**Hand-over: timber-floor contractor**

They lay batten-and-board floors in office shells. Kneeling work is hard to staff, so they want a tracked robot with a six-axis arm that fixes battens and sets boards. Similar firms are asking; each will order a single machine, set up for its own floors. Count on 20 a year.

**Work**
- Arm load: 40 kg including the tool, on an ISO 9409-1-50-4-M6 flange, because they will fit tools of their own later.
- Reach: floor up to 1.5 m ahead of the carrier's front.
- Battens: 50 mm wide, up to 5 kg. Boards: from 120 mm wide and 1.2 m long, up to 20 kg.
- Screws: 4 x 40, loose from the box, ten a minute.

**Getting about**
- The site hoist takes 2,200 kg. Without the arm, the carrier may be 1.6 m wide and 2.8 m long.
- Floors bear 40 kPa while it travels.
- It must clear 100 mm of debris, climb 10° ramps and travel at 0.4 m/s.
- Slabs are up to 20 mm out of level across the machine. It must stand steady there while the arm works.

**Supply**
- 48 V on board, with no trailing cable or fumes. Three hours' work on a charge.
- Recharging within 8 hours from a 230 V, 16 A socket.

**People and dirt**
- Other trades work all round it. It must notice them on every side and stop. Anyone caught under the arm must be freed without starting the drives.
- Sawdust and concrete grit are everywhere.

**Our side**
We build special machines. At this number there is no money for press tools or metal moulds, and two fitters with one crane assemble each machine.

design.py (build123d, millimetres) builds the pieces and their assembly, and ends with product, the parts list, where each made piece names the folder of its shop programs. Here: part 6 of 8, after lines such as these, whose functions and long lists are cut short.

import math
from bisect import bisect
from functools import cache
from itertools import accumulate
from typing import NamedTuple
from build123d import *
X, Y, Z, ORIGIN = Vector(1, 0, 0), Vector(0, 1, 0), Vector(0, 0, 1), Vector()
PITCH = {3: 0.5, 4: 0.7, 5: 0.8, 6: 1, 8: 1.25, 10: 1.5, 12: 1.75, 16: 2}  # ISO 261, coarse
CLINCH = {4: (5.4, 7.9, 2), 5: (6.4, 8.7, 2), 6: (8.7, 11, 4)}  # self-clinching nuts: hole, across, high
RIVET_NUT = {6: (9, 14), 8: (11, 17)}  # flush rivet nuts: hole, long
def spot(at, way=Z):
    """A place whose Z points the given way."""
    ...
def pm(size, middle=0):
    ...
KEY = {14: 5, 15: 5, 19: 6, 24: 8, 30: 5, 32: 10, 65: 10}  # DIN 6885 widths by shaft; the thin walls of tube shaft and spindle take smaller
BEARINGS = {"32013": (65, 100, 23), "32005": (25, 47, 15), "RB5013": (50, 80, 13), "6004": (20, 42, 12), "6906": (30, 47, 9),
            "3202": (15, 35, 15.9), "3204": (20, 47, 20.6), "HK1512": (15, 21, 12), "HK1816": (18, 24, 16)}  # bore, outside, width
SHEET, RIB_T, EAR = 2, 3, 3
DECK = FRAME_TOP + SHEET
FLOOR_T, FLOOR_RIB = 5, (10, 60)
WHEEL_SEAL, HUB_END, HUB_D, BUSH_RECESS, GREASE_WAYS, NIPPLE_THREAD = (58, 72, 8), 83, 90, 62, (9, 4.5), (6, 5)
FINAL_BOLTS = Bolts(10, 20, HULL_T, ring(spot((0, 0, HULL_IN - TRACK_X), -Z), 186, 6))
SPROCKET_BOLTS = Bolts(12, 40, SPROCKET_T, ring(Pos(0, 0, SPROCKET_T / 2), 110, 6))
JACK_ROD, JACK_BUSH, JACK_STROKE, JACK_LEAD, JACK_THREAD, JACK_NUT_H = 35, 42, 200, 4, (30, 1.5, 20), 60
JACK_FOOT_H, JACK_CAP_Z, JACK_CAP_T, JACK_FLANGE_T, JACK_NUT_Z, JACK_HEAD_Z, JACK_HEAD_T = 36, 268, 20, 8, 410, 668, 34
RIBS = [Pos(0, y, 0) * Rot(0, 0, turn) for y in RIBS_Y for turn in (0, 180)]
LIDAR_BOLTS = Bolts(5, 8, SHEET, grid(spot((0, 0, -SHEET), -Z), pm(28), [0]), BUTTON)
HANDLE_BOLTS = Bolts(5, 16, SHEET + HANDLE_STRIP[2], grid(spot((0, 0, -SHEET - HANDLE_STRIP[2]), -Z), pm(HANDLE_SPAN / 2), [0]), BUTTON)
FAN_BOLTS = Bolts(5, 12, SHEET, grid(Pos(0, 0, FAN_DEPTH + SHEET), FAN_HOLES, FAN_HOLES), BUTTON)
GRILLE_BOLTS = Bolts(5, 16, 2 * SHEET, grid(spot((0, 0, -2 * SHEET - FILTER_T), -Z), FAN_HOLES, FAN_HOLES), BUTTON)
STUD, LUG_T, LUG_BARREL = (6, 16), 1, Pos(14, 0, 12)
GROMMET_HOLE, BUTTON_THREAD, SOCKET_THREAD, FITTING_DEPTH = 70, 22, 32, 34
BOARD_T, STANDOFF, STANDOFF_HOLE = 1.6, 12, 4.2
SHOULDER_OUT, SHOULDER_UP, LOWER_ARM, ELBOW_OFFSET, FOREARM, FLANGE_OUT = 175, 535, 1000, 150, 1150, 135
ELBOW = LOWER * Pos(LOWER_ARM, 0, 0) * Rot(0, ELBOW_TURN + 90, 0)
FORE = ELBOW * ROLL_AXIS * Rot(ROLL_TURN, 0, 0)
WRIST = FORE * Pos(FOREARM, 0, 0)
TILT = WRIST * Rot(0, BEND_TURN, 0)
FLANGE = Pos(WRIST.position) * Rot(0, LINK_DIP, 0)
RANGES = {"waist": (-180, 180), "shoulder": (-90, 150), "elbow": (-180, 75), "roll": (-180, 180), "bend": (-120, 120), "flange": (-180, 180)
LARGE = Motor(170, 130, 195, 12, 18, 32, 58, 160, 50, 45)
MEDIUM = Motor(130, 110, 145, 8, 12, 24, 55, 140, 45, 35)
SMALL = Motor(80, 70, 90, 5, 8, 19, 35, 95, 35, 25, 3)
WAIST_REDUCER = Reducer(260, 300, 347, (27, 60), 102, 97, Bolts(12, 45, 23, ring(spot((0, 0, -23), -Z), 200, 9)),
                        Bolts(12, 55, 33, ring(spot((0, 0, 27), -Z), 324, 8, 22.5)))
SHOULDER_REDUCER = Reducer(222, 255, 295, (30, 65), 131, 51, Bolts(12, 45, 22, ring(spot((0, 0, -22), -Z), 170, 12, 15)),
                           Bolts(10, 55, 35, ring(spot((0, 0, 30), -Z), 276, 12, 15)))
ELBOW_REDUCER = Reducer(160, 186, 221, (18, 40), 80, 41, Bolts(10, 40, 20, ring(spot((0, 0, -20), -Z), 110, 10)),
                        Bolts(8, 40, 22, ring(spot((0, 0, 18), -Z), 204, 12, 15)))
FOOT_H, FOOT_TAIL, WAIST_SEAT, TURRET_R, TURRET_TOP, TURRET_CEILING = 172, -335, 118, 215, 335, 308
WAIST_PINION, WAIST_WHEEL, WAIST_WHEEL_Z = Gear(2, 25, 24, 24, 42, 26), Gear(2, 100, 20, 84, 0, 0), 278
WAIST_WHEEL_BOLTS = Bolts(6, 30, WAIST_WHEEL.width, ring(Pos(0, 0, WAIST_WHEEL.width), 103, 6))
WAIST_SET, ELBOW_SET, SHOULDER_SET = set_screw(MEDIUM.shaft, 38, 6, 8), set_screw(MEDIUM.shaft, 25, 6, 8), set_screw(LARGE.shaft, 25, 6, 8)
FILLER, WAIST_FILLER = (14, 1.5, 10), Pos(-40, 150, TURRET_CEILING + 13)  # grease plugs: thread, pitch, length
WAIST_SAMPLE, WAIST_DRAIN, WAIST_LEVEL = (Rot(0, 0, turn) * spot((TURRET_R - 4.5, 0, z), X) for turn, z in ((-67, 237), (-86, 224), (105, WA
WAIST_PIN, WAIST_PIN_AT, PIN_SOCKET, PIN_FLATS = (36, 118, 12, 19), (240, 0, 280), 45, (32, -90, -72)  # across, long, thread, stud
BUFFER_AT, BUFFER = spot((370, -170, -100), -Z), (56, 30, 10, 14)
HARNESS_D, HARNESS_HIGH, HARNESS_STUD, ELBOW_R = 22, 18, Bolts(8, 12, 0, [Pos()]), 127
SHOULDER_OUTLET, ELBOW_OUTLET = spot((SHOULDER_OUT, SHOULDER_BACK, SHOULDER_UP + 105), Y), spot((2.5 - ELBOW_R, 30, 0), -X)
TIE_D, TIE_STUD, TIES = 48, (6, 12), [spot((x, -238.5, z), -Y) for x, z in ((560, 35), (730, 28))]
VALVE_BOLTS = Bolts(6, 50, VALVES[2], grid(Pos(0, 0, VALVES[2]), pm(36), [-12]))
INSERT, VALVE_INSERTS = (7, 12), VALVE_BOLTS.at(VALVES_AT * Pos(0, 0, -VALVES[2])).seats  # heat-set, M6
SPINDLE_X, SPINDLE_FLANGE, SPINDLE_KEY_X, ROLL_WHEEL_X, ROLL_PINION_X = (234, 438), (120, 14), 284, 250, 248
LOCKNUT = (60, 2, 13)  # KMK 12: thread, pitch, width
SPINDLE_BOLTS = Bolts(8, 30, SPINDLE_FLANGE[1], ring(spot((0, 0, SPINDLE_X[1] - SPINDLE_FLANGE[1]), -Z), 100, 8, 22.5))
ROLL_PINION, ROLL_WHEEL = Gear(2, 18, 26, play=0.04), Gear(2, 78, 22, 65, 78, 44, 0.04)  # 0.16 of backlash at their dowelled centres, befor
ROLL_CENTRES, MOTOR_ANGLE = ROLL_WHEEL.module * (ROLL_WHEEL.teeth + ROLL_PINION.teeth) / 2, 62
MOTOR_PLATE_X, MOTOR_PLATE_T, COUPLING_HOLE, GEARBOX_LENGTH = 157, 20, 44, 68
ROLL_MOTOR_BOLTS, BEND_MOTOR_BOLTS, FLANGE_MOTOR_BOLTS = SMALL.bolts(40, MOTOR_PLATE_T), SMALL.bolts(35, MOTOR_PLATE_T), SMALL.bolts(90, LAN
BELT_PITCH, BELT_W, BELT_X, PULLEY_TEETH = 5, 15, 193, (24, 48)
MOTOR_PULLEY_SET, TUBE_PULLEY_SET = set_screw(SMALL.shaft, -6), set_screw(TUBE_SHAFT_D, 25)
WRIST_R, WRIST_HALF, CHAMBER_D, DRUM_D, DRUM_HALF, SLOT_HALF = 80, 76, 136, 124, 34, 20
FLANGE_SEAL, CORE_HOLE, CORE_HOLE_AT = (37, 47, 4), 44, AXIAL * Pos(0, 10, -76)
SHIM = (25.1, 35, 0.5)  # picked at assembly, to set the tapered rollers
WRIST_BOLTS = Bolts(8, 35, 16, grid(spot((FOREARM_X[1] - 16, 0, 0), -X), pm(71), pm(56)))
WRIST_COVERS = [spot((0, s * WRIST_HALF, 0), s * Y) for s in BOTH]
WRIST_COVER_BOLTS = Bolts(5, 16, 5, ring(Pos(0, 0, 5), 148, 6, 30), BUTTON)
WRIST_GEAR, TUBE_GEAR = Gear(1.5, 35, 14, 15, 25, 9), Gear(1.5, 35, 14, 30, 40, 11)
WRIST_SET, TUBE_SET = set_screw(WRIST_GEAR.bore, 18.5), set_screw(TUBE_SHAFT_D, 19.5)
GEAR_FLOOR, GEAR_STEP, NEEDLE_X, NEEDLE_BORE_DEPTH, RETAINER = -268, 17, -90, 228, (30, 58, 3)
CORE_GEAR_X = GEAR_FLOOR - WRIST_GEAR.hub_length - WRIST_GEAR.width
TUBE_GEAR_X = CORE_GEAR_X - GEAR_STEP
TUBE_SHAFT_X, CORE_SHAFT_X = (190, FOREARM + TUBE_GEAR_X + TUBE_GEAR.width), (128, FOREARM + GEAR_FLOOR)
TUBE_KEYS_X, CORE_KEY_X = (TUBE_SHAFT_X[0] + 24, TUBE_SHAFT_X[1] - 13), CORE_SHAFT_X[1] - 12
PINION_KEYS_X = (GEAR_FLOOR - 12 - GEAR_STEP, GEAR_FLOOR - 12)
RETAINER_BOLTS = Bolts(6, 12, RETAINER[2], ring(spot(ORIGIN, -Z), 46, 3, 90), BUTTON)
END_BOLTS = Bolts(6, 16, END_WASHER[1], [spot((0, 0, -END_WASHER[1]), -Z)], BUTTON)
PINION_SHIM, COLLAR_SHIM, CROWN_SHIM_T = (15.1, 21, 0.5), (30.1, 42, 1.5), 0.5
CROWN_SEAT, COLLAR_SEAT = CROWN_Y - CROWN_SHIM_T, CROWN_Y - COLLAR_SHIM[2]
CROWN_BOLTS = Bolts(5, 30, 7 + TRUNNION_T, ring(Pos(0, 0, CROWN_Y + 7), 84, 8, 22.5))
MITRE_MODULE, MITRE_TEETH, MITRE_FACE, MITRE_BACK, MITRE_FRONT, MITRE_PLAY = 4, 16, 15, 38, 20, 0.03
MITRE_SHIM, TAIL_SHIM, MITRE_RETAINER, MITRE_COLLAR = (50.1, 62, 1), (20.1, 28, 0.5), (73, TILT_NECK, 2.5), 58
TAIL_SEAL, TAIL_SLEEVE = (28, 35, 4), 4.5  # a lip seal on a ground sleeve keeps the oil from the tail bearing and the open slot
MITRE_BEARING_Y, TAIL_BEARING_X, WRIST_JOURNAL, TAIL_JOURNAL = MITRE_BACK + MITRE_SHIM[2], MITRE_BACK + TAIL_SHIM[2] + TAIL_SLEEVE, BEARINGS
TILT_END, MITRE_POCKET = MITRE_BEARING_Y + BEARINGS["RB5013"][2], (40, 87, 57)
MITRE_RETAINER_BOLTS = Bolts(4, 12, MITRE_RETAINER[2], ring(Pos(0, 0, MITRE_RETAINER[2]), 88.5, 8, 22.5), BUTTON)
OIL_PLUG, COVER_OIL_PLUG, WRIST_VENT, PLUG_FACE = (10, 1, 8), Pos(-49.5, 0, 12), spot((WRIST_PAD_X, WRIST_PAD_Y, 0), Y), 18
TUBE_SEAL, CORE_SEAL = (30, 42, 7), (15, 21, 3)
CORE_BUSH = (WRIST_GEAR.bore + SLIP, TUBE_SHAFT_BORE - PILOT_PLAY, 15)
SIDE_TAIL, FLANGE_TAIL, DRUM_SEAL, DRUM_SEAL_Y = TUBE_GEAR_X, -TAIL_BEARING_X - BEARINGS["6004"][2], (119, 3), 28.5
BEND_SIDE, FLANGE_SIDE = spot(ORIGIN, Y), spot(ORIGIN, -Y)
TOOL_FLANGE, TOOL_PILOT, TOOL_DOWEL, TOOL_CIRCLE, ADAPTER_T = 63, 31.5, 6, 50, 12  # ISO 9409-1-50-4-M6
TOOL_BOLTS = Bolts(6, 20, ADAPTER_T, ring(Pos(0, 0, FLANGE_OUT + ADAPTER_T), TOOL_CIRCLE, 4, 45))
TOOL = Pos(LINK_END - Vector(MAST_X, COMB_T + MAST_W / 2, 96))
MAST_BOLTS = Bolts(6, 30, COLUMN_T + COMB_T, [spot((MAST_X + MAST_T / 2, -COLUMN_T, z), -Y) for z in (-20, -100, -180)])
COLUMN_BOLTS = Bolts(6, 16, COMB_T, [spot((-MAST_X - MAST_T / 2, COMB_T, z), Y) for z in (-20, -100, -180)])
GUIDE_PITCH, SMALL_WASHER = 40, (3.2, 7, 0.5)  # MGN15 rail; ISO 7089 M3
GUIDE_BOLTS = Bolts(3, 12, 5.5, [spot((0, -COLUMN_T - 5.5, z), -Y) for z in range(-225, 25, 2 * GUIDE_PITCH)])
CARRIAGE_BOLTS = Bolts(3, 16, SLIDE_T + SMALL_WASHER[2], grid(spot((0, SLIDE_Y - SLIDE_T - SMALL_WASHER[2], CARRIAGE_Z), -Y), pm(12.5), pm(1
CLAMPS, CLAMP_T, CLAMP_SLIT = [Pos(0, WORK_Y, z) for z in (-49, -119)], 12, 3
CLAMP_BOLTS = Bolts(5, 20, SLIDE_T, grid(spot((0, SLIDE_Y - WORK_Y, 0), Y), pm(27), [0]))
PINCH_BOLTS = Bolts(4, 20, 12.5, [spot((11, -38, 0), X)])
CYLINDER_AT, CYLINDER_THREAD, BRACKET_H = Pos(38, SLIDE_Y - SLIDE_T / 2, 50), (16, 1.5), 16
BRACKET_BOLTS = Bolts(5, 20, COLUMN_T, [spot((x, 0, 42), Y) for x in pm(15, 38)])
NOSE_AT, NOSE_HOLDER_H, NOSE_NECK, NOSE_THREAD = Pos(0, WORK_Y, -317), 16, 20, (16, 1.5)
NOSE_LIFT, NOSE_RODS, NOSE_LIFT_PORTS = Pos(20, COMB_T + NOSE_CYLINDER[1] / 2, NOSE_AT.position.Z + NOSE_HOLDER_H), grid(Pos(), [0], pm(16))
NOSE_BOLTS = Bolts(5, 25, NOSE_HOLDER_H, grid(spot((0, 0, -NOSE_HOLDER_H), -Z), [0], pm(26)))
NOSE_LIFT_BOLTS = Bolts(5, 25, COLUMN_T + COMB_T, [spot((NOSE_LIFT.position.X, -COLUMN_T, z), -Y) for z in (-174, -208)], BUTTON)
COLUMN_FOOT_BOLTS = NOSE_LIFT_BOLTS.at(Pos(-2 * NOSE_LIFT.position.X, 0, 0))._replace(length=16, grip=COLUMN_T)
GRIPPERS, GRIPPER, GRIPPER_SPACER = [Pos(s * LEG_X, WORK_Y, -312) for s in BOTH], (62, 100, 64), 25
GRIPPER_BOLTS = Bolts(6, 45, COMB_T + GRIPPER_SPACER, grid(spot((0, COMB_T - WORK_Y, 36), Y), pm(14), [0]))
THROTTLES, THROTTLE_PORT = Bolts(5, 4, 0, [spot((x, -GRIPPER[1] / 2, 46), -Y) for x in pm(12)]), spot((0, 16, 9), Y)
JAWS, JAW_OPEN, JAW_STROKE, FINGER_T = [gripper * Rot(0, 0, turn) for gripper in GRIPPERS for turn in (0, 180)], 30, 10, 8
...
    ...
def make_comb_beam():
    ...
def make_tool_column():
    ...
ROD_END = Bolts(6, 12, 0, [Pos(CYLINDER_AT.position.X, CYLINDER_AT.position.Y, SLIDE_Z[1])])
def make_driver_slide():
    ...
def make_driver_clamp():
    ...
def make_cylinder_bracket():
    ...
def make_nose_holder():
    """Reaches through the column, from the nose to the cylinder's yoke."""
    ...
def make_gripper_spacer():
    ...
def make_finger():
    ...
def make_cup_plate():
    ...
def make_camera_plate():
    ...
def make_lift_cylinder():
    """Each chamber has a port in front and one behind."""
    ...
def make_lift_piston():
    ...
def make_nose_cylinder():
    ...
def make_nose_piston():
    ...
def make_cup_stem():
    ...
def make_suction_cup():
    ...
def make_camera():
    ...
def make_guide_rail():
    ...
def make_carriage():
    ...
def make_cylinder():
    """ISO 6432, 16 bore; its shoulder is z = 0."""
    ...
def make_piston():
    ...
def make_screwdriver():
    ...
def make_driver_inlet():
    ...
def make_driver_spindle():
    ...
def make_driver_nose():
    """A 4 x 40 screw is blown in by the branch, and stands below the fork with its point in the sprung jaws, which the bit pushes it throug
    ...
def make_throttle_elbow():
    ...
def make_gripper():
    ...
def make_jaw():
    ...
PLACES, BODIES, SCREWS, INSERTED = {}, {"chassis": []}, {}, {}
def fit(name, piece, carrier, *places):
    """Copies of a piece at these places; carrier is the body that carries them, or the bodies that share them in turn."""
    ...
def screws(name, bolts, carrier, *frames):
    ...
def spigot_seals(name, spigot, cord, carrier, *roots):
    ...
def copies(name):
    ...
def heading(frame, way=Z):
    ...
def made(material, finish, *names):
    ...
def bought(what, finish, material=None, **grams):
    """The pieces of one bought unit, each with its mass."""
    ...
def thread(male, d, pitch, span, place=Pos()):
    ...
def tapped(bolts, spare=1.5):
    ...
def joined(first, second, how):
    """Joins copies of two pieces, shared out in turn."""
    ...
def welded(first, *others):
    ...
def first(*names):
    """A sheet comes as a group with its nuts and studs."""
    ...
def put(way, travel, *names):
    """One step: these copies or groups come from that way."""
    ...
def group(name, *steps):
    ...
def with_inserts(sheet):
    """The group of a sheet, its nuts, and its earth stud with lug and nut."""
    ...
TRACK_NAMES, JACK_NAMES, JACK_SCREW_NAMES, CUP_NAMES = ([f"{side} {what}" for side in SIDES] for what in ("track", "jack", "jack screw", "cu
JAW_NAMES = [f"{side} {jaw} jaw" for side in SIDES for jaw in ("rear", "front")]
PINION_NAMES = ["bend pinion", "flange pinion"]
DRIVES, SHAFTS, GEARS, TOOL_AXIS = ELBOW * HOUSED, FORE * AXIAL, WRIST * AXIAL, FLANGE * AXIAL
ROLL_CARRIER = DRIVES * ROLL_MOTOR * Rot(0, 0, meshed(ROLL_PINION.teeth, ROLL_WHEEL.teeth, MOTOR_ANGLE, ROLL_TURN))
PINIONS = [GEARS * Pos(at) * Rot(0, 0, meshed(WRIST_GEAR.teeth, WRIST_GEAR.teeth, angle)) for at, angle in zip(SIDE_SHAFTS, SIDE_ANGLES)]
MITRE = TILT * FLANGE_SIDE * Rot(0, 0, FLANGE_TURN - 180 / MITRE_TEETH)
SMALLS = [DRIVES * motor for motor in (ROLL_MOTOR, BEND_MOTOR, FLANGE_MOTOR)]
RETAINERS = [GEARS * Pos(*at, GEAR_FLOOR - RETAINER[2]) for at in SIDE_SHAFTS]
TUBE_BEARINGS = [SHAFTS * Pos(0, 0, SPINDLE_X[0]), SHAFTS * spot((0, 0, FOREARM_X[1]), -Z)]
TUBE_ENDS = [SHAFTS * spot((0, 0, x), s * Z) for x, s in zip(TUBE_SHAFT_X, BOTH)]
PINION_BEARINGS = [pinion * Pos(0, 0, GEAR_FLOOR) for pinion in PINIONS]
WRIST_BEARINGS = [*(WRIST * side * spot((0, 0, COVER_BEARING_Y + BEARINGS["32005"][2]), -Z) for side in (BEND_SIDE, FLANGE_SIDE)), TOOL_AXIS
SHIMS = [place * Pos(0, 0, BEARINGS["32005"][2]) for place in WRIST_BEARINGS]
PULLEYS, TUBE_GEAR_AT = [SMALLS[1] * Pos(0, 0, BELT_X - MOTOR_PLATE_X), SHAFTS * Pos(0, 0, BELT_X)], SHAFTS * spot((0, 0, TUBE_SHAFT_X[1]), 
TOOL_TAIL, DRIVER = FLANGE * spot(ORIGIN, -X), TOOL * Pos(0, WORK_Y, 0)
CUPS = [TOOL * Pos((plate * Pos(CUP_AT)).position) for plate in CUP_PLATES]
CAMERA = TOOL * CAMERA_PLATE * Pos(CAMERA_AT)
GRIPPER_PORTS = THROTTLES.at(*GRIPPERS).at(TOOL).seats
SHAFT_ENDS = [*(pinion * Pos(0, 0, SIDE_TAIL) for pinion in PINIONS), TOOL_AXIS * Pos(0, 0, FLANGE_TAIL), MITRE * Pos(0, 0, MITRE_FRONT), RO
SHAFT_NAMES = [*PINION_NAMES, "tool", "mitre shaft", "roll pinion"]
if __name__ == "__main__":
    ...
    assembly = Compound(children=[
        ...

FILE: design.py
        *fit("Roll pinion", make_roll_pinion(), "roll pinion", ROLL_CARRIER * Pos(0, 0, ROLL_PINION_X - MOTOR_PLATE_X)),  # Roll pinion
        *fit("Motor pulley", make_pulley(PULLEY_TEETH[0], SMALL.shaft, (MOTOR_PLATE_X + 6 - BELT_X, 0), MOTOR_PULLEY_SET), "bend rotor", PULLEYS[0]),  # Motor pulley
        *fit("Tube pulley", make_pulley(PULLEY_TEETH[1], TUBE_GEAR.bore, (0, SPINDLE_X[0] - 1 - BELT_X), TUBE_PULLEY_SET), "tube shaft", PULLEYS[1]),  # Tube pulley
        *fit("Toothed belt", make_belt(), "elbow housing", DRIVES * Pos(0, 0, BELT_X) * Rot(0, 0, 180 - MOTOR_ANGLE)),  # Toothed belt
        *fit("Coupling", make_coupling(), "core shaft", SMALLS[2]),  # Coupling

        *fit("Spindle", make_spindle(), "forearm", SHAFTS),  # Spindle
        *screws("Spindle screw", SPINDLE_BOLTS, "forearm", SHAFTS),  # Spindle screw
        *fit("Spindle key", make_key(KEY[ROLL_WHEEL.bore]), "forearm", SHAFTS * key_spot(ROLL_WHEEL.bore, SPINDLE_KEY_X)),  # Spindle key
        *fit("Roll wheel", make_roll_wheel(), "forearm", SHAFTS * Pos(0, 0, ROLL_WHEEL_X)),  # Roll wheel
        *fit("Locknut", make_locknut(), "forearm", SHAFTS * Pos(0, 0, ROLL_WHEEL_X - LOCKNUT[2])),  # Locknut
        *fit("Forearm", make_forearm(), "forearm", FORE),  # Forearm
        *fit("Tube bearing outer ring", make_outer_ring("6906"), "forearm", *TUBE_BEARINGS),  # Tube bearing outer ring
        *fit("Tube bearing inner ring", make_inner_ring("6906"), "tube shaft", *TUBE_BEARINGS),  # Tube bearing inner ring
        *fit("Tube shaft", make_tube_shaft(), "tube shaft", SHAFTS),  # Tube shaft
        *fit("Tube gear", make_tube_gear(), "tube shaft", TUBE_GEAR_AT),  # Tube gear
        *fit("Core needle bearing", make_ring(*BEARINGS["HK1512"]), "tube shaft", *(end * Pos(0, 0, CORE_SEAL[2]) for end in TUBE_ENDS)),  # Core needle bearing
        *fit("Core bush", make_ring(*CORE_BUSH), "tube shaft", SHAFTS * Pos(0, 0, (sum(TUBE_SHAFT_X) - CORE_BUSH[2]) / 2)),  # Core bush
        *fit("Core seal", make_lip_seal(*CORE_SEAL), "tube shaft", *TUBE_ENDS),  # Core seal
        *fit("Tube seal", make_lip_seal(*TUBE_SEAL), "forearm", TUBE_BEARINGS[1] * Pos(0, 0, BEARINGS["6906"][2])),  # Tube seal
        *fit("Shaft key", make_key(KEY[TUBE_GEAR.bore]), "tube shaft", *(SHAFTS * key_spot(TUBE_GEAR.bore, x) for x in TUBE_KEYS_X)),  # Shaft key
        *fit("Core shaft", make_core_shaft(), "core shaft", SHAFTS),  # Core shaft
        *fit("Shaft key", make_key(KEY[WRIST_GEAR.bore]), "core shaft", SHAFTS * key_spot(WRIST_GEAR.bore, CORE_KEY_X)),  # Shaft key
        *fit("Wrist gear", make_wrist_gear(), [*PINION_NAMES, "core shaft"], *(shaft * Pos(0, 0, x) for shaft, x in zip((*PINIONS, GEARS), (TUBE_GEAR_X, CORE_GEAR_X, CORE_GEAR_X)))),  # Wrist gear
        *screws("Hub set screw", MOTOR_PULLEY_SET, "bend rotor", PULLEYS[0]),  # Hub set screw
        *screws("Hub set screw", TUBE_PULLEY_SET, "tube shaft", PULLEYS[1]),  # Hub set screw
        *screws("Hub set screw", TUBE_SET, "tube shaft", TUBE_GEAR_AT),  # Hub set screw
        *screws("Hub set screw", WRIST_SET, "core shaft", GEARS * Pos(0, 0, CORE_GEAR_X)),  # Hub set screw
        *fit("Wrist housing", make_wrist_housing(), "forearm", WRIST),  # Wrist housing
        *screws("Wrist screw", WRIST_BOLTS, "forearm", FORE),  # Wrist screw
        *fit("Pinion needle bearing", make_ring(*BEARINGS["HK1816"]), "forearm", *(pinion * Pos(0, 0, NEEDLE_X) for pinion in PINIONS)),  # Pinion needle bearing
        *fit("Pinion bearing outer ring", make_outer_ring("3202"), "forearm", *PINION_BEARINGS),  # Pinion bearing outer ring
        *fit("Pinion bearing inner ring", make_inner_ring("3202"), PINION_NAMES, *PINION_BEARINGS),  # Pinion bearing inner ring
        *fit("Bearing retainer", make_bearing_retainer(), "forearm", *RETAINERS),  # Bearing retainer
        *screws("Retainer screw", RETAINER_BOLTS, "forearm", *RETAINERS),  # Retainer screw
        *fit("Hypoid pinion", make_hypoid_pinion(), PINION_NAMES, *PINIONS),  # Hypoid pinion
        *fit("Pinion shim", make_washer(*PINION_SHIM), PINION_NAMES, *(place * Pos(0, 0, BEARINGS["3202"][2]) for place in PINION_BEARINGS)),  # Pinion shim
        *fit("Shaft key", make_key(KEY[WRIST_GEAR.bore]), PINION_NAMES, *(pinion * key_spot(WRIST_GEAR.bore, x) for pinion, x in zip(PINIONS, PINION_KEYS_X))),  # Shaft key
        *fit("Gear spacer", make_gear_spacer(), PINION_NAMES, *(pinion * Pos(0, 0, x) for pinion, x in zip(PINIONS, (GEAR_FLOOR - GEAR_STEP, SIDE_TAIL)))),  # Gear spacer
        *fit("End washer", make_end_washer(), SHAFT_NAMES, *SHAFT_ENDS),  # End washer
        *screws("End screw", END_BOLTS, SHAFT_NAMES, *SHAFT_ENDS),  # End screw
        *fit("Wrist cover", make_wrist_cover(), "forearm", *(WRIST * cover for cover in WRIST_COVERS)),  # Wrist cover
        *screws("Wrist cover screw", WRIST_COVER_BOLTS, "forearm", *(WRIST * cover for cover in WRIST_COVERS)),  # Wrist cover screw
        *fit("Oil plug", make_filler_plug(OIL_PLUG), "forearm", *(WRIST * cover * COVER_OIL_PLUG for cover in WRIST_COVERS)),  # Oil plug
        *fit("Vent plug", make_vent_plug(), "forearm", WRIST * WRIST_VENT),  # Vent plug
        *spigot_seals("Wrist cover seal", CHAMBER_D, 1.5, "forearm", *(WRIST * cover * spot(ORIGIN, -Z) for cover in WRIST_COVERS)),  # Wrist cover seal
        *fit("Wrist bearing cup", make_bearing_cup("32005"), ["forearm", "forearm", "tilt housing"], *WRIST_BEARINGS),  # Wrist bearing cup
        *fit("Wrist bearing cone", make_bearing_cone("32005"), ["tilt housing", "mitre shaft", "tool"], *WRIST_BEARINGS),  # Wrist bearing cone
        *fit("Wrist shim", make_washer(*SHIM), ["tilt housing", "mitre shaft", "tool"], *SHIMS),  # Wrist shim
        *fit("Flange seal", make_lip_seal(*FLANGE_SEAL), "tilt housing", SHIMS[2]),  # Flange seal
        *fit("Core plug", make_core_plug(), "forearm", WRIST * CORE_HOLE_AT),  # Core plug
        *fit("Tilt housing", make_tilt_housing(), "tilt housing", TILT * BEND_SIDE),  # Tilt housing
        *fit("Drum seal", make_o_ring(*DRUM_SEAL), "tilt housing", *(TILT * BEND_SIDE * Pos(0, 0, z) for z in pm(DRUM_SEAL_Y))),  # Drum seal
        *fit("Trunnion", make_trunnion(), "tilt housing", TILT * BEND_SIDE),  # Trunnion
        *fit("Crown shim", make_crown_shim(), "tilt housing", TILT * BEND_SIDE),  # Crown shim
        *fit("Collar shim", make_washer(*COLLAR_SHIM), "mitre shaft", MITRE * Pos(0, 0, COLLAR_SEAT)),  # Collar shim
        *fit("Crown wheel", make_crown_wheel(), ["tilt housing", "mitre shaft"], TILT * BEND_SIDE, MITRE),  # Crown wheel
        *screws("Crown screw", CROWN_BOLTS, "tilt housing", TILT * BEND_SIDE),  # Crown screw
        *fit("Mitre bearing outer ring", make_outer_ring("RB5013"), "tilt housing", MITRE * Pos(0, 0, MITRE_BEARING_Y)),  # Mitre bearing outer ring
        *fit("Mitre bearing inner ring", make_inner_ring("RB5013"), "mitre shaft", MITRE * Pos(0, 0, MITRE_BEARING_Y)),  # Mitre bearing inner ring
        *fit("Mitre retainer", make_mitre_retainer(), "tilt housing", TILT * FLANGE_SIDE * Pos(0, 0, TILT_END)),  # Mitre retainer
        *screws("Mitre retainer screw", MITRE_RETAINER_BOLTS, "tilt housing", TILT * FLANGE_SIDE * Pos(0, 0, TILT_END)),  # Mitre retainer screw
        *fit("Mitre shaft", make_mitre_shaft(), "mitre shaft", MITRE),  # Mitre shaft
        *fit("Mitre gear", make_mitre_gear(), ["mitre shaft", "tool"], MITRE, TOOL_TAIL),  # Mitre gear
        *fit("Mitre shim", make_washer(*MITRE_SHIM), "mitre shaft", MITRE * Pos(0, 0, MITRE_BACK)),  # Mitre shim
        *fit("Tail shim", make_washer(*TAIL_SHIM), "tool", TOOL_TAIL * Pos(0, 0, MITRE_BACK)),  # Tail shim
        *fit("Tail sleeve", make_tail_sleeve(), "tool", TOOL_TAIL * Pos(0, 0, TAIL_BEARING_X - TAIL_SLEEVE)),  # Tail sleeve
        *fit("Tail seal", make_lip_seal(*TAIL_SEAL), "tilt housing", TOOL_TAIL * Pos(0, 0, TAIL_BEARING_X - TAIL_SEAL[2] - 0.3)),  # Tail seal
        *fit("Tail bearing outer ring", make_outer_ring("6004"), "tilt housing", TOOL_TAIL * Pos(0, 0, TAIL_BEARING_X)),  # Tail bearing outer ring
        *fit("Tail bearing inner ring", make_inner_ring("6004"), "tool", TOOL_TAIL * Pos(0, 0, TAIL_BEARING_X)),  # Tail bearing inner ring
        *fit("Flange shaft", make_flange_shaft(), "tool", TOOL_AXIS),  # Flange shaft
        *fit("Tool adapter", make_tool_adapter(), "tool", TOOL_AXIS),  # Tool adapter
        *screws("Tool screw", TOOL_BOLTS, "tool", TOOL_AXIS),  # Tool screw
        *fit("Tool dowel", make_dowel(TOOL_DOWEL, 16), "tool", TOOL_AXIS * Pos(TOOL_CIRCLE / 2, 0, FLANGE_OUT - 9)),  # Tool dowel
        *fit("Tool link", make_tool_link(), "tool", FLANGE * Pos(FLANGE_OUT + ADAPTER_T, 0, 0)),  # Tool link
        *fit("Tool mast", make_tool_mast(), "tool", TOOL),  # Tool mast
        *screws("Mast screw", MAST_BOLTS, "tool", TOOL),  # Mast screw
        *fit("Comb beam", make_comb_beam(), "tool", TOOL),  # Comb beam
        *fit("Tool column", make_tool_column(), "tool", TOOL),  # Tool column
        *screws("Column screw", COLUMN_BOLTS, "tool", TOOL),  # Column screw
        *screws("Column foot screw", COLUMN_FOOT_BOLTS, "tool", TOOL),  # Column foot screw
        *fit("Guide rail", make_guide_rail(), "tool", TOOL),  # Guide rail
        *screws("Guide screw", GUIDE_BOLTS, "tool", TOOL),  # Guide screw
        *fit("Cylinder bracket", make_cylinder_bracket(), "tool", TOOL * CYLINDER_AT),  # Cylinder bracket
        *screws("Bracket screw", BRACKET_BOLTS, "tool", TOOL),  # Bracket screw
        *fit("Feed cylinder", make_cylinder(), "tool", TOOL * CYLINDER_AT),  # Feed cylinder
        *fit("Feed piston", make_piston(), "feed", TOOL * CYLINDER_AT),  # Feed piston
        *fit("Guide carriage", make_carriage(), "feed", TOOL),  # Guide carriage
        *fit("Driver slide", make_driver_slide(), "feed", TOOL),  # Driver slide
        *screws("Carriage screw", CARRIAGE_BOLTS, "feed", TOOL),  # Carriage screw
        *fit("Carriage washer", make_washer(*SMALL_WASHER), "feed", *CARRIAGE_BOLTS.at(TOOL * Pos(0, SMALL_WASHER[2], 0)).seats),  # Carriage washer
        *fit("Driver clamp", make_driver_clamp(), "feed", *(TOOL * clamp for clamp in CLAMPS)),  # Driver clamp
        *screws("Clamp screw", CLAMP_BOLTS.at(*CLAMPS), "feed", TOOL),  # Clamp screw
        *screws("Pinch screw", PINCH_BOLTS.at(*CLAMPS), "feed", TOOL),  # Pinch screw
        *fit("Screwdriver", make_screwdriver(), "feed", DRIVER),  # Screwdriver
        *fit("Screwdriver inlet", make_driver_inlet(), "feed", DRIVER),  # Screwdriver inlet
        *fit("Screwdriver spindle", make_driver_spindle(), "bit", DRIVER),  # Screwdriver spindle
        *fit("Nose cylinder", make_nose_cylinder(), "tool", TOOL * NOSE_LIFT),  # Nose cylinder
        *screws("Nose cylinder screw", NOSE_LIFT_BOLTS, "tool", TOOL),  # Nose cylinder screw
        *fit("Nose piston", make_nose_piston(), "nose", TOOL * NOSE_LIFT),  # Nose piston
        *fit("Nose holder", make_nose_holder(), "nose", TOOL * NOSE_AT),  # Nose holder
        *screws("Nose screw", NOSE_BOLTS, "nose", TOOL * NOSE_LIFT),  # Nose screw
        *fit("Driver nose", make_driver_nose(), "nose", TOOL * NOSE_AT),  # Driver nose
        *fit("Gripper spacer", make_gripper_spacer(), "tool", *(TOOL * gripper for gripper in GRIPPERS)),  # Gripper spacer
        *fit("Gripper", make_gripper(), "tool", *(TOOL * gripper for gripper in GRIPPERS)),  # Gripper
        *screws("Gripper screw", GRIPPER_BOLTS.at(*GRIPPERS), "tool", TOOL),  # Gripper screw
        *fit("Throttle elbow", make_throttle_elbow(), "tool", *GRIPPER_PORTS),  # Throttle elbow
        *fit("Gripper jaw", make_jaw(), JAW_NAMES, *(TOOL * jaw for jaw in JAWS)),  # Gripper jaw
        *fit("Finger", make_finger(), JAW_NAMES, *(TOOL * jaw for jaw in JAWS)),  # Finger
        *screws("Finger screw", FINGER_BOLTS.at(*JAWS), JAW_NAMES, TOOL),  # Finger screw
        *fit("Cup cylinder", make_lift_cylinder(), "tool", *(TOOL * lift for lift in LIFTS)),  # Cup cylinder
        *screws("Cup cylinder screw", LIFT_BOLTS.at(*LIFTS), "tool", TOOL),  # Cup cylinder screw
        *fit("Cup piston", make_lift_piston(), CUP_NAMES, *(TOOL * lift for lift in LIFTS)),  # Cup piston
        *fit("Cup plate", make_cup_plate(), CUP_NAMES, *(TOOL * plate for plate in CUP_PLATES)),  # Cup plate
        *screws("Cup plate screw", CUP_PLATE_BOLTS.at(*LIFTS), CUP_NAMES, TOOL),  # Cup plate screw
        *fit("Cup stem", make_cup_stem(), CUP_NAMES, *CUPS),  # Cup stem
        *fit("Suction cup", make_suction_cup(), CUP_NAMES, *CUPS),  # Suction cup
        *fit("Camera plate", make_camera_plate(), "tool", TOOL * CAMERA_PLATE),  # Camera plate
        *screws("Camera plate screw", CAMERA_BOLTS, "tool", TOOL * CAMERA_PLATE),  # Camera plate screw
        *fit("Camera", make_camera(), "tool", CAMERA),  # Camera
    ])

    WHITE, GREY, DARK, BLACK, BLUE, STEEL, ALUMINIUM = "white paint", "#70787a paint", "dark grey paint", "black paint", "#2aa5e0", "steel", "aluminium"
    PIECES = {
        **made("structural steel S355", BLACK, "Hull side", "Track beam", "Hull floor", "Hull front", "Hull rear", "Jack plate", "Cross beam", "Cabinet beam", "Side rail",
               "Nose stay", "Floor rib", "Idler slider", "Idler plate", "Jack tube", "Jack flange", "Jack pad", "Jack gusset", "Jack shelf"),
        **made("structural steel S355", WHITE, "Arm plate", "Waist dog"),
        **made("mild steel S235", BLACK, "Panel rib", "Track guard", "Chin plate", "Scanner hanger", "Plinth beam", "Plinth skirt"),
        **made("mild steel S235", WHITE, "Deck hatch", "Wall rib"),
        **made("mild steel S235", DARK, "Hull hatch"),
        **made("mild steel S235", "zinc steel", "Electric tray", "Handle strip", "Tension plate", "Bearing retainer", "Mitre retainer", "Waist tube"),
        **made("steel DC01", WHITE, "Upper cowl", "Lower cowl", "Cowl strap", "Right panel", "Left panel", "Rear panel", "Deck", "Cabinet shell", "Duct cover", "Fan cover", "Fan grille",
               "Resistor cover", "Service panel", "Side box", "Side box cover", "Hood", "Hood end", "Connector plate"),
        **made("steel DC01", GREY, "Cabinet side", "Blind side", "Side cover", "Box stay"),
        **made("steel DC01", BLACK, "Brow"),
        **made("acrylic", "black plastic", "Cowl window", "Side window"),
        **made("foam", "#9a9d9a rubber", "Foot gasket"),
        **made("steel DC01", STEEL, "Crown shim"),
        **made("wear steel 450 HB", DARK, "Sprocket"),
        **made("aluminium A356", DARK, "Road wheel"),
        **made("ductile iron", WHITE, "Arm foot", "Turret", "Lower arm"),
        **made("aluminium A356", WHITE, "Elbow housing", "Forearm", "Wrist housing"),
        **made("aluminium 6061-T6", WHITE, "Shoulder cover", "Elbow cover", "Seal cap", "Wrist cover", "Tool adapter", "Tool link", "Tool mast", "Comb beam", "Tool column"),
        **made("aluminium 6061-T6", ALUMINIUM, "Jack head", "Motor plate", "Motor lantern", "Driver slide", "Driver clamp", "Cylinder bracket", "Nose holder", "Gripper spacer",
               "Finger", "Cup plate", "Camera plate", "Gearbox bridge"),
        **made("aluminium 6061-T6", f"{BLUE} paint", "Jack cap"),
        **made("aluminium 7075-T6", ALUMINIUM, "Tilt housing"),
        **made("steel C45", "zinc steel", "Axle cap", "Jack foot", "Dog sleeve"),
        **made("alloy steel 42CrMo4", WHITE, "Waist pin"),
        **made("steel C45", "chrome", "Jack rod", "Stub axle", "Idler axle"),
        **made("steel C45", STEEL, "Bearing cartridge", "Gear spacer", "End washer"),
        **made("hardened shaft steel", STEEL, "Core shaft", "Tube shaft"),
        **made("alloy steel 42CrMo4", STEEL, "Spindle", "Trunnion", "Mitre shaft", "Flange shaft", "Waist pinion", "Waist wheel", "Roll pinion", "Roll wheel",
               "Tube gear", "Wrist gear", "Tail sleeve"),
        **made("PA12", "white plastic", "Motor cover", "Gear pan", "Pan wall", "Pan lid"),
        **made("FR4", "green plastic", "Stop board", "Brake board"),
        **SCREWS,
        **bought("rubber track 300 x 72 x 56, steel cords and forged links", "#2c2d2b rubber", "rubber", Rubber_track=66000),
        **bought("planetary gearbox 80:1 with servo motor 48 V 2.5 kW, encoder and 24 V parking brake", BLACK, Track_gearmotor=32000, Track_gearmotor_output=6500),
        **bought("flanged solid bronze bush 40 x 48 x 40 with grease grooves", "bronze", "bronze", Wheel_bush=220),
        **bought("shaft seal 58 x 72 x 8 with dust lip", "black rubber", "rubber NBR", Wheel_seal=22),
        **bought("grease nipple DIN 71412 A M6", "zinc steel", Grease_nipple=3),
        **bought("bronze bush 35 x 42 x 20", "bronze", "sintered bronze", Jack_bush=55),
        **bought("lead screw Tr20 x 4 with square bronze nut", STEEL, Jack_lead_screw=820, Jack_nut=950),
        **bought("worm gearbox 25:1 with brushless motor 48 V 400 W, encoder and limit counter", BLACK, Jack_gearmotor=3200, Jack_gearmotor_output=160),
        **bought("double-row angular-contact bearing 3204, 20 x 47 x 20.6", STEEL, Jack_bearing_outer_ring=80, Jack_bearing_inner_ring=80),
        **bought("circlip DIN 471, 20 x 1.2", "blackened steel", "spring steel", Jack_screw_circlip=1.3),
        **bought("circlip DIN 472, 47 x 1.75", "blackened steel", "spring steel", Jack_head_circlip=6.1),
        **bought("tapered roller bearing 32013, 65 x 100 x 23", STEEL, Roll_bearing_cup=220, Roll_bearing_cone=410),
        **bought("tapered roller bearing 32005, 25 x 47 x 15", STEEL, Wrist_bearing_cup=42, Wrist_bearing_cone=72),
        **bought("crossed roller bearing RB5013, 50 x 80 x 13, 20 kN and 650 N m static", STEEL, Mitre_bearing_outer_ring=85, Mitre_bearing_inner_ring=185),
        **bought("sealed ball bearing 6004-2RS, 20 x 42 x 12", STEEL, Tail_bearing_outer_ring=34, Tail_bearing_inner_ring=35),
        **bought("sealed ball bearing 6906-2RS, 30 x 47 x 9", STEEL, Tube_bearing_outer_ring=24, Tube_bearing_inner_ring=25),
        **bought("double-row angular-contact bearing 3202, 15 x 35 x 15.9", STEEL, Pinion_bearing_outer_ring=33, Pinion_bearing_inner_ring=33),
        **bought("needle bearing HK1512", STEEL, Core_needle_bearing=11),
        **bought("oil-filled bronze bush 15 x 20 x 15, turned down to 19.8", "bronze", "sintered bronze", Core_bush=13),
        **bought("needle bearing HK1816", STEEL, Pinion_needle_bearing=18),
        **bought("hollow cycloidal reducer 35:1, 1960 N m, with main bearing", STEEL, Waist_reducer_case=19000, Waist_reducer_hub=33000, Waist_reducer_input=4000),
        **bought("cycloidal reducer 162:1, 3720 N m, with main bearing", WHITE, Shoulder_reducer_case=14000, Shoulder_reducer_hub=30000, Shoulder_reducer_input=2000),
        **bought("cycloidal reducer 145:1, 1225 N m, with main bearing", WHITE, Elbow_reducer_case=4500, Elbow_reducer_hub=9400, Elbow_reducer_input=1900),
        **bought("servo motor 400 V 4.5 kW, 24 N m at stall, 5000 rpm, with 24 V brake and resolver", "#b9beb8 paint",
                 Shoulder_motor_stator=13500, Shoulder_motor_rotor=5200, Shoulder_motor_brake=3000, Shoulder_motor_resolver=900),
        **bought("servo motor 400 V 3 kW, 13 N m at stall, 4500 rpm, with 24 V brake and resolver", WHITE,
                 Main_motor_stator=7600, Main_motor_rotor=2900, Main_motor_brake=1700, Main_motor_resolver=500),
        **bought("servo motor 400 V 750 W, 2.4 N m, 4500 rpm, with 24 V brake and resolver", BLACK,
                 Wrist_motor_stator=1700, Wrist_motor_rotor=700, Wrist_motor_brake=600, Wrist_motor_resolver=150),
        **bought("planetary gearbox 20:1, 75 N m, 110 N m peak, 4.5 kN across its splined shaft", STEEL, Roll_gearbox=1100, Roll_gearbox_sun=170, Roll_gearbox_carrier=430),
        **bought("hypoid reducer set 45:1, lapped pair, splined bore 1 x 28", STEEL, Hypoid_pinion=470, Crown_wheel=1350),
        **bought("case-hardened mitre gear, module 4, 16 teeth, 15 face, lapped in pairs, splined bore 0.8 x 28", STEEL, Mitre_gear=290),
        **bought("pulley HTD 5M, 24 teeth, bore 19 H7 with keyway and M4", STEEL, Motor_pulley=220),
        **bought("pulley HTD 5M, 48 teeth, bored to order 30 H7 with keyway 5 and M4, hub ground to 40", STEEL, Tube_pulley=640),
        **bought("toothed belt HTD 375-5M-15", "black rubber", "rubber", Toothed_belt=22),
        **bought("bellows coupling 19 keyed / 15 with two clamp hubs", ALUMINIUM, Coupling=110),
        **bought("locknut KMK 12, M60 x 2, with locking screw", STEEL, Locknut=190),
        **bought("parallel key DIN 6885 A 10 x 8 x 36", STEEL, Spindle_key=21),
        **bought("parallel key DIN 6885 A 5 x 5 x 16", STEEL, Shaft_key=3),
        **bought("shim washer DIN 988, 50 x 62, 0.8 to 1.2", STEEL, Mitre_shim=8),
        **bought("shim washer DIN 988, 20 x 28, 0.3 to 0.7", STEEL, Tail_shim=1),
        **bought("shim washer DIN 988, 15 x 21, 0.2 to 0.8", STEEL, Pinion_shim=0.65),
        **bought("shim washer DIN 988, 30 x 42, 1.2 to 1.8", STEEL, Collar_shim=8),
        **bought("shaft seal 28 x 35 x 4", "black rubber", "rubber NBR", Tail_seal=3),
        **bought("shaft seal 15 x 21 x 3", "black rubber", "rubber NBR", Core_seal=1),
        **bought("shaft seal 30 x 42 x 7", "black rubber", "rubber NBR", Tube_seal=9),
        **bought("shaft seal 78 x 100 x 10", "black rubber", "rubber NBR", Pan_seal=55),
        **bought("shaft seal 40 x 52 x 7", "black rubber", "rubber NBR", Pulley_seal=12),
        **bought("shaft seal 70 x 90 x 10", "black rubber", "rubber NBR", Waist_seal=45),
        **bought("shaft seal 75 x 95 x 9", "black rubber", "rubber NBR", Roll_seal=45),
        **bought("ORING 119x3", "black rubber", "rubber NBR", Drum_seal=3),
        **bought("shaft seal 37 x 47 x 4", "black rubber", "rubber NBR", Flange_seal=4),
        **bought(f"ORING {WAIST_REDUCER.case}x2", "black rubber", "rubber NBR", Waist_case_seal=4),
        **bought(f"ORING {SHOULDER_REDUCER.case}x2", "black rubber", "rubber NBR", Shoulder_case_seal=3),
        **bought(f"ORING {ELBOW_REDUCER.case}x2", "black rubber", "rubber NBR", Elbow_case_seal=2),
        **bought(f"ORING {MEDIUM.pilot}x1.5", "black rubber", "rubber NBR", Main_motor_seal=1),
        **bought(f"ORING {LARGE.pilot}x1.5", "black rubber", "rubber NBR", Shoulder_motor_seal=1),
        **bought(f"ORING {CHAMBER_D}x1.5", "black rubber", "rubber NBR", Wrist_cover_seal=1),
        **bought("taper plug DIN 906 M14 x 1.5", "zinc steel", Filler_plug=10),
        **bought("taper plug DIN 906 M10 x 1", "zinc steel", Oil_plug=4),
        **bought("breather plug M10 x 1 taper, with oil-tight membrane", "zinc steel", Vent_plug=10),
        **bought("core plug DIN 443, 44", "zinc steel", Core_plug=30),
        **bought("shim washer DIN 988, 25 x 35, 0.2 to 0.8", STEEL, Wrist_shim=2),
        **bought("wedge-lock washer pair M12", "zinc steel", Lock_washer=3),
        **bought("flush steel rivet nut M6, knurled", "zinc steel", Rivet_nut_M6=4),
        **bought("flush steel rivet nut M8, knurled", "zinc steel", Rivet_nut_M8=6),
        **bought("toothed earth lug M6, 6 mm2", "zinc steel", Earth_lug=4),
        **bought("ISO7089 M6", "zinc steel", Motor_cover_washer=1, Pan_washer=1),
        **bought("ISO7089 M3", "zinc steel", Carriage_washer=0.1),
        **bought("hose tie 48 on M6 stud", "white plastic", Hose_tie=6),
        **bought("split strain-relief grommet 44 for a 22 bundle", "black rubber", "rubber", Harness_grommet=20),
        **bought("rubber-lined cable clamp 22 on M8 stud", "zinc steel", Harness_clamp=45),
        **bought("cable grommet 44 for 10 plate", "black rubber", "rubber", Nose_grommet=5),
        **bought("ISO2338 10x40", STEEL, Foot_dowel=25),
        **bought("ISO2338 6x16", STEEL, Tool_dowel=4),
        **bought("ISO2338 6x24", STEEL, Ear_dowel=5),
        **bought("rubber buffer 56 x 30 with M10 stud", "black rubber", Buffer=110),
        **bought("polyurethane buffer 25.4 x 25, 90 Shore A", "black rubber", "polyurethane rubber", Dog_buffer=16),
        **bought("split cable gland plug for a 76 hole, six cables 7 to 13", "black rubber", "rubber NBR", Waist_gland=120),
        **bought("self-adhesive closed-cell EPDM foam strip 8 x 8", "#9a9d9a rubber", "foam", Deck_seal=22),
        **bought("blanking plug 32", "black rubber", "rubber", Cover_plug=10),
        **bought("blanking plug 13", "black rubber", "rubber", Grease_plug=2),
        **bought("cable grommet 70", "black rubber", "rubber", Grommet=8),
        **bought("cable grommet 52", "black rubber", "rubber", Box_grommet=7),
        **bought("cable grommet 26", "black rubber", "rubber", Lead_grommet=3),
        **bought("LiFePO4 battery 51.2 V 150 Ah, 200 A, with protection board and thermistor", DARK, Battery=68000),
        **bought("inverter 48 V to 3 x 400 V, 8 kW, 16 kW peak, with soft start, outlet breaker, earth-fault trip and fans", GREY, Inverter=32000),
        **bought("battery charger 230 V to 58 V 50 A, wakes a flat pack, with fan and drive-away interlock contact", GREY, Charger=5000),
        **bought("battery isolator 60 V 400 A, lockable", "red plastic", Isolator=520),
        **bought("safety relay 24 V 3 W, two channels, seven force-guided contacts 8 A", "yellow plastic", Stop_relay=450),
        **bought("radio emergency stop receiver 24 V 2 W, two break contacts, with the operator's belt transmitter", "yellow plastic", Radio_stop=300),
        **bought("safety laser scanner 24 V 4 W, 180 degrees, two break contacts", "yellow plastic", Rear_scanner=800),
        **bought("safety laser scanner 24 V 4 W, 275 degrees, 5 m protective field, two break contacts", "black plastic", Front_scanner=650),
        **bought("six-channel resolver turn counter 24 V 2 W with backup battery", GREY, Turn_counter=400),
        **bought("3/2 dump and soft-start valve G3/8, 24 V 3 W, vents without power, with silencer", ALUMINIUM, Dump_valve=550),
        **bought("spring reel 30 N, 1 m of cord", "black plastic", Hose_retractor=350),
        **bought("filter mat G3, 146 x 12", "#9a9d9a plastic", Fan_filter=5),
        **bought("heavy connector 16 B, keyed: 9 x 40 A 690 V, 20 x 16 A 500 V and earth", GREY, Power_socket=320),
        **bought("screened keyed round socket M32, 41 ways, 5 A", "zinc steel", Signal_socket=110),
        **bought("blanking cap 140 with pull tab", "black rubber", "rubber", Filling_cap=120),
        **bought("servo driver 48 V 60 A, 150 A peak, with brake output and safe torque off", ALUMINIUM, Track_driver=1500),
        **bought("three-axis brushless driver 48 V 3 x 25 A, with safe torque off", ALUMINIUM, Jack_driver=600),
        **bought("DC converter 48 V to 24 V 20 A, with remote switch input", ALUMINIUM, Converter=1100),
        **bought("contactor 48 V 400 A, coil 24 V 3 W", "black plastic", Contactor=450),
        **bought("fuse 355 A 80 V in holder", "black plastic", Main_fuse=220),
        **bought("fuse box 58 V with minus bar: 2 x 80 A, 40 A, 20 A", "black plastic", Power_fuse_box=480),
        **bought("fuse box 58 V with minus bar: 63 A, 15 A, 2 x 10 A, 5 A", "black plastic", Control_fuse_box=180),
        **bought("circuit breaker 230 V 16 A with 30 mA residual-current trip", GREY, Mains_breaker=260),
        **bought("two-axis inclinometer 24 V, CAN", "black plastic", Inclinometer=150),
        **bought("servo drive 600 V DC 22 A, 60 A peak, with resolver input, brake output and safe torque off", DARK, Servo_drive=4200),
        **bought("rectifier 3 x 400 V 16 kW with brake chopper", DARK, Rectifier=6500),
        **bought("motion computer 24 V 60 W", ALUMINIUM, Motion_computer=4500),
        **bought("brake resistor 40 ohm 800 W with thermal switch", ALUMINIUM, Brake_resistor=3800),
        **bought("PLC 24 V 15 W with radio link to the operator's tablet", DARK, Travel_controller=1200),
        **bought("plug-in terminal strip, 72 ways, 800 V 41 A", GREY, Terminal_strip=700),
        **bought("step feeder 24 V 30 W with hopper and blow-feed valve", ALUMINIUM, Screw_feeder=4500),
        **bought("oil-free compressor 48 V 550 W, 8 bar, with pressure switch", DARK, Compressor=8500),
        **bought("air tank 5 l, 10 bar, with filter, regulator and relief valve", BLACK, Air_tank=4200),
        **bought("valve block, seven 5/2 valves 24 V 1 W, with pilot checks on grippers, nose and cups", "#e4e2d4 plastic", Valve_block=720),
        **bought("vacuum ejector 24 V 2 W with check valve and vacuum switch", "#b8c2c8 plastic", Vacuum_ejector=180),
        **bought("fan 150 x 38, 24 V 12 W, with mat holder", "black plastic", Fan=590),
        **bought("lidar 24 V 5 W, 360 degrees", f"{BLUE} plastic", Lidar=350),
        **bought("bow handle 180, M5", ALUMINIUM, Deck_handle=95),
        **bought("emergency stop button 22 mm, two break contacts 24 V 6 A", "red plastic", Stop_button=70),
        **bought("key switch 22 mm, two contacts 60 V 10 A", "black plastic", Main_switch=80),
        **bought("panel nut M22 x 1.5", "black plastic", Button_nut=4),
        **bought("keyed round socket M32, 630 V 40 A", "zinc steel", Socket=160),
        **bought("panel nut M32 x 1.5", "zinc steel", Socket_nut=25),

        **bought("linear guide MGN15H, 260 long", STEEL, Guide_rail=270, Guide_carriage=90),
        **bought("air cylinder ISO 6432, 16 x 100, 6 bar", ALUMINIUM, Feed_cylinder=110, Feed_piston=55),
        **bought("screwdriver spindle with brushless motor 48 V 400 W and encoder, 4 N m, 1000 rpm", f"{BLUE} plastic", Screwdriver=1600, Screwdriver_inlet=110, Screwdriver_spindle=220),
        **bought("jaw nose for blow-fed screws 4 x 40, M16 x 1.5", "blackened steel", Driver_nose=370),
        **bought("guided air cylinder 12 x 40 with ball bushes and yoke, 6 bar", ALUMINIUM, Nose_cylinder=420, Nose_piston=200),
        **bought("one-way throttle elbow M5 for 6 tube", "black plastic", Throttle_elbow=9),
        **bought("parallel gripper with 32 bore air cylinder, 20 stroke, 160 N at 6 bar", "white paint", Gripper=650, Gripper_jaw=70),
        **bought("guided air cylinder 25 x 150 with yoke, 6 bar", ALUMINIUM, Cup_cylinder=520, Cup_piston=220),
        **bought("suction cup 100 on M14 x 1 stem, G1/8", ALUMINIUM, Cup_stem=110, Suction_cup=90),
        **bought("camera with laser rangefinder, 24 V 4 W, M8 stud", "black plastic", Camera=160),
        **bought("LED status bar 24 V 3 W with smoked lens", "black plastic", Status_light=120),
    }
    PIECES["Jack screw circlip"]["flexible"] = PIECES["Jack head circlip"]["flexible"] = True
    PIECES["Suction cup"].update(finish="black rubber", material="rubber NBR")
    PIECES["Screwdriver inlet"]["finish"], PIECES["Screwdriver spindle"]["finish"], PIECES["Jack nut"]["finish"] = "white plastic", "blackened steel", "bronze"
    for name, threads in {
        "Track gearmotor": tapped(FINAL_BOLTS), "Track gearmotor output": tapped(SPROCKET_BOLTS), "Fan": tapped(FAN_BOLTS) + tapped(GRILLE_BOLTS), "Lidar": tapped(LIDAR_BOLTS),
        "Deck handle": tapped(HANDLE_BOLTS), "Waist reducer hub": tapped(WAIST_REDUCER.hub_bolts), "Shoulder reducer hub": tapped(SHOULDER_REDUCER.hub_bolts),
        "Elbow reducer hub": tapped(ELBOW_REDUCER.hub_bolts), "Waist reducer input": tapped(WAIST_WHEEL_BOLTS.at(Pos(0, 0, WAIST_WHEEL_Z - WAIST_SEAT))),
        "Roll gearbox": tapped(ROLL_MOTOR_BOLTS), "Hypoid pinion": tapped(END_BOLTS.at(Pos(0, 0, SIDE_TAIL))), "Guide carriage": tapped(CARRIAGE_BOLTS),
        "Nose cylinder": tapped(NOSE_LIFT_BOLTS.within(NOSE_LIFT)), "Nose piston": tapped(NOSE_BOLTS), "Gripper": tapped(GRIPPER_BOLTS) + tapped(THROTTLES),
        "Gripper jaw": tapped(FINGER_BOLTS), "Cup cylinder": tapped(LIFT_BOLTS), "Cup piston": tapped(CUP_PLATE_BOLTS),
        "Roll gearbox carrier": tapped(END_BOLTS.at(CARRIER_END)), "Shoulder reducer input": tapped(SHOULDER_SET, 0), "Elbow reducer input": tapped(ELBOW_SET, 0),
        "Motor pulley": tapped(MOTOR_PULLEY_SET, 0), "Tube pulley": tapped(TUBE_PULLEY_SET, 0),
        **{f"Rivet nut M{d}": [thread(False, d, PITCH[d], (-FLOOR_T, -length))] for d, (_, length) in RIVET_NUT.items()},
        "Oil plug": [thread(True, *OIL_PLUG[:2], (0, -OIL_PLUG[2]))], "Vent plug": [thread(True, *OIL_PLUG[:2], (0, -OIL_PLUG[2]))],
        "Harness clamp": [thread(True, HARNESS_STUD.d, PITCH[HARNESS_STUD.d], (0, -HARNESS_STUD.length))],
        "Grease nipple": [thread(True, NIPPLE_THREAD[0], PITCH[NIPPLE_THREAD[0]], (0, -NIPPLE_THREAD[1]))],
        "Throttle elbow": [thread(True, THROTTLES.d, PITCH[THROTTLES.d], (0, -THROTTLES.length))],
        "Filler plug": [thread(True, *FILLER[:2], (0, -FILLER[2]))], "Hose tie": [thread(True, TIE_STUD[0], PITCH[TIE_STUD[0]], (-0.5, -TIE_STUD[1]))],
        "Jack nut": [thread(False, *JACK_THREAD[:2], (0, JACK_THREAD[2] + 1))], "Jack rod": [thread(True, *JACK_THREAD[:2], (JACK_NUT_Z, JACK_NUT_Z + JACK_THREAD[2]))],
        "Locknut": [thread(False, *LOCKNUT[:2], (0, LOCKNUT[2]))], "Spindle": [thread(True, *LOCKNUT[:2], (ROLL_WHEEL_X, SPINDLE_X[0]))],
        "Waist pin": [thread(True, WAIST_PIN[2], PITCH[WAIST_PIN[2]], (PIN_SOCKET, PIN_SOCKET + WAIST_PIN[3]))],
        "Turret": [thread(False, WAIST_PIN[2], PITCH[WAIST_PIN[2]], (PIN_SOCKET, PIN_SOCKET + WAIST_PIN[3] + 1), Pos(WAIST_PIN_AT)),
                   *(thread(False, *FILLER[:2], (0, -FILLER[2] - 3), place) for place in (WAIST_FILLER, WAIST_SAMPLE, WAIST_DRAIN, WAIST_LEVEL, SHOULDER_OUTLET))],
        "Buffer": [thread(True, BUFFER[2], PITCH[BUFFER[2]], (0, -BUFFER[3]))],
        "Stop button": [thread(True, BUTTON_THREAD, 1.5, (0, -14))], "Main switch": [thread(True, BUTTON_THREAD, 1.5, (0, -14))],
        "Socket": [thread(True, SOCKET_THREAD, 1.5, (0, -14))], "Signal socket": [thread(True, SOCKET_THREAD, 1.5, (0, -14))],
        "Button nut": [thread(False, BUTTON_THREAD, 1.5, (-SHEET, -SHEET - 6))], "Socket nut": [thread(False, SOCKET_THREAD, 1.5, (-SHEET, -SHEET - 6))],
        "Feed cylinder": [thread(True, *CYLINDER_THREAD, (0, -BRACKET_H))],
        "Feed piston": [thread(True, ROD_END.d, PITCH[ROD_END.d], (0, -ROD_END.length), ROD_END.within(CYLINDER_AT).seats[0])],
        "Driver nose": [thread(True, *NOSE_THREAD, (0, 16))], "Cup stem": [thread(True, *CUP_THREAD, (-CUP_PLATE_T / 2, 20))],
        "Camera": [thread(True, 8, PITCH[8], (-CUP_PLATE_T / 2, 4))],
    }.items():
        PIECES[name]["threads"] = threads
    PIECES.update({name: {"bought": f"STANDOFF M3x{STANDOFF}"} for name in ("Stop board standoff", "Brake board standoff")})
    PIECES.update({f"Clinch nut M{d}": {"bought": f"CLINCH M{d}"} for d in CLINCH})
    PIECES["Earth stud"], PIECES["Earth nut"] = {"bought": f"STUD M{STUD[0]}x{STUD[1]}"}, {"bought": f"ISO7040 M{STUD[0]}"}
    PIECES.update({name: {"bought": f"INSERT M{VALVE_BOLTS.d}x{INSERT[1]}"} for name in ("Valve insert", "Pan insert")})

    PRESSED = [
        ("Wheel bush", "Road wheel"), ("Wheel seal", "Road wheel"), ("Waist gland", "Turret"), ("Ear dowel", "Elbow housing"), ("Tail seal", "Tilt housing"),
        ("Jack bush", "Jack cap"), ("Jack bearing outer ring", "Jack head"), ("Jack bearing inner ring", "Jack lead screw"),
        ("Stop board standoff", "Cabinet shell"), ("Brake board standoff", "Connector plate"), ("Foot dowel", "Arm plate"), ("Waist seal", "Turret"),
        ("Roll bearing cup", "Bearing cartridge"), ("Roll bearing cone", "Spindle"), ("Roll seal", "Seal cap"), ("Tube bearing outer ring-1", "Spindle"),
        ("Tube bearing outer ring-2", "Forearm"), ("Core needle bearing", "Tube shaft"), ("Pinion needle bearing", "Wrist housing"),
        ("Pinion bearing outer ring", "Wrist housing"), ("Pinion bearing inner ring", "Hypoid pinion"), ("Wrist bearing cup-1", "Wrist cover-1"),
        ("Wrist bearing cup-2", "Wrist cover-2"), ("Wrist bearing cup-3", "Tilt housing"), ("Wrist bearing cone-1", "Trunnion"), ("Wrist bearing cone-2", "Mitre shaft"),
        ("Wrist bearing cone-3", "Flange shaft"), ("Mitre bearing outer ring", "Tilt housing"), ("Mitre bearing inner ring", "Mitre shaft"), ("Flange seal", "Tilt housing"),
        ("Tail bearing outer ring", "Tilt housing"), ("Tail bearing inner ring", "Flange shaft"), ("Tool dowel", "Flange shaft"),
        ("Core seal", "Tube shaft"), ("Tube seal", "Forearm"), ("Pan seal", "Gear pan"), ("Pulley seal", "Pan wall"), ("Pan insert", "Gear pan"),
        ("Valve insert", "Motor cover")]
    JOINS = [
        # MAG fillet welds on the frame, jacks and plinth; TIG on the sheet boxes and the tool's link; spot welds on the cowl straps
        *welded("Hull side", "Hull floor", "Hull front", "Hull rear", "Jack plate", "Cross beam", "Cabinet beam"), *joined("Hull side", "Track beam", "weld"),
        *welded("Side rail", "Cross beam", "Cabinet beam"), *welded("Arm plate", "Cross beam-2", "Cross beam-3"), *welded("Nose stay", "Cross beam-1"),
        *welded("Jack plate", "Side rail", "Cross beam-1"), *welded("Floor rib", "Track beam", "Hull floor"), *welded("Box stay", "Blind side"),
        *welded("Jack plate", "Jack gusset", "Jack shelf", "Chin plate"), *joined("Jack gusset", "Side rail", "weld"), *joined("Jack gusset", "Jack shelf", "weld"),
        *joined("Jack shelf", "Hull side", "weld"), *joined("Scanner hanger", "Jack shelf", "weld"),
        *welded("Chin plate", "Hull side", "Hull front"), *joined("Track guard", "Hull side", "weld"),
        *([rib, f"Track guard-{k % 2 + 1}", "weld"] for k, rib in enumerate(copies("Panel rib"))),
        *welded("Cabinet shell", *copies("Wall rib")[:3]), *welded("Service panel", *copies("Wall rib")[3:]),
        *(join for k in range(len(RIBS)) for join in welded(f"Panel rib-{k + 1}", f"Hull side-{k % 2 + 1}", f"Side rail-{k % 2 + 1}")),
        *joined("Jack tube", "Jack flange", "weld"), *joined("Jack tube", "Jack pad", "weld"), *welded("Plinth beam", "Plinth skirt"),
        *welded("Cabinet shell", "Cabinet side", "Blind side"), *welded("Hood", "Hood end"), *welded("Upper cowl", "Cowl strap"), *welded("Tool link", "Tool adapter", "Tool mast"),
        *joined("Cowl window", "Upper cowl", "glue"), *joined("Status light", "Upper cowl", "glue"),
        *joined("Deck seal", "Arm plate", "glue"), *joined("Foot gasket", "Arm plate", "glue"), *joined("Dog buffer", "Waist dog", "glue"),
        *joined("Side window-1", "Right panel", "glue"), *joined("Side window-2", "Left panel", "glue"),
        *([grommet, "Deck-1" if PLACES[grommet].position.Z < DECK else "Cabinet shell-1", "snap"] for grommet in copies("Grommet")),
        *joined("Lead grommet-1", "Deck", "snap"), *joined("Lead grommet-2", "Cabinet shell", "snap"), *joined("Box grommet", "Deck", "snap"),
        *joined("Lead grommet-3", "Rear panel", "snap"), *joined("Lead grommet-4", "Rear panel", "snap"),
        *joined("Jack head circlip", "Jack head", "snap"), *joined("Jack screw circlip", "Jack lead screw", "snap"),
        *joined("Nose grommet", "Jack plate", "snap"), *joined("Filling cap", "Side box cover", "snap"),
        *joined("Cover plug-1", "Shoulder cover", "snap"), *joined("Cover plug-2", "Elbow cover", "snap"), *joined("Grease plug-1", "Elbow cover", "snap"),
        *joined("Grease plug-2", "Pan lid", "snap"),
        *([grommet, casting, "snap"] for grommet, casting in zip(copies("Harness grommet"), ("Lower arm-1", "Lower arm-1", "Elbow housing-1"))),
        *([copy, sheet, "crimp" if "Rivet" in copy else "press"] for sheet, held in INSERTED.items() for copy in held),
        # Retaining compound, and epoxy in the cored hole; flange sealant closes the reducers' hub faces and the joint on which the wrist is shifted
        *joined("Waist tube", "Arm foot", "glue"), *joined("Tube bearing inner ring", "Tube shaft", "glue"), *joined("Core plug", "Wrist housing", "glue"),
        *joined("Core bush", "Tube shaft", "glue"),
        *joined("Driver clamp", "Screwdriver", "clamp"), *joined("Coupling", "Core shaft", "clamp"), *joined("Coupling", "Wrist motor rotor-3", "clamp"),
        *(join for pair in PRESSED for join in joined(*pair, "press"))]

    NEAR, FAR, AHEAD, BEHIND, OVER = (Vector(heading(ELBOW, way)) for way in (-Y, Y, X, -X, Z))
    BEND_WAY, TOOL_WAY, SLOT_WAY = Vector(heading(WRIST, Y)), Vector(heading(FLANGE, X)), Vector(heading(WRIST * Rot(0, RANGES["bend"][1], 0), X))
    ORDER = [
        *map(with_inserts, INSERTED),
        # Frame
        first("Hull side-1"), put(-X, 100, "Track beam-1"), put(Z, 700, "Hull floor"), put(-Y, 300, "Hull front"),
        group("left side", first("Hull side-2"), put(X, 100, "Track beam-2")), put(-X, 100, "@left side"),
        put(Z, 100, "Cross beam", "Cabinet beam"), put(Z, 100, "Side rail"), put(Z, 100, "Arm plate", "Nose stay"), put(Y, 100, "Hull rear"), put(-Y, 100, "Jack plate"),
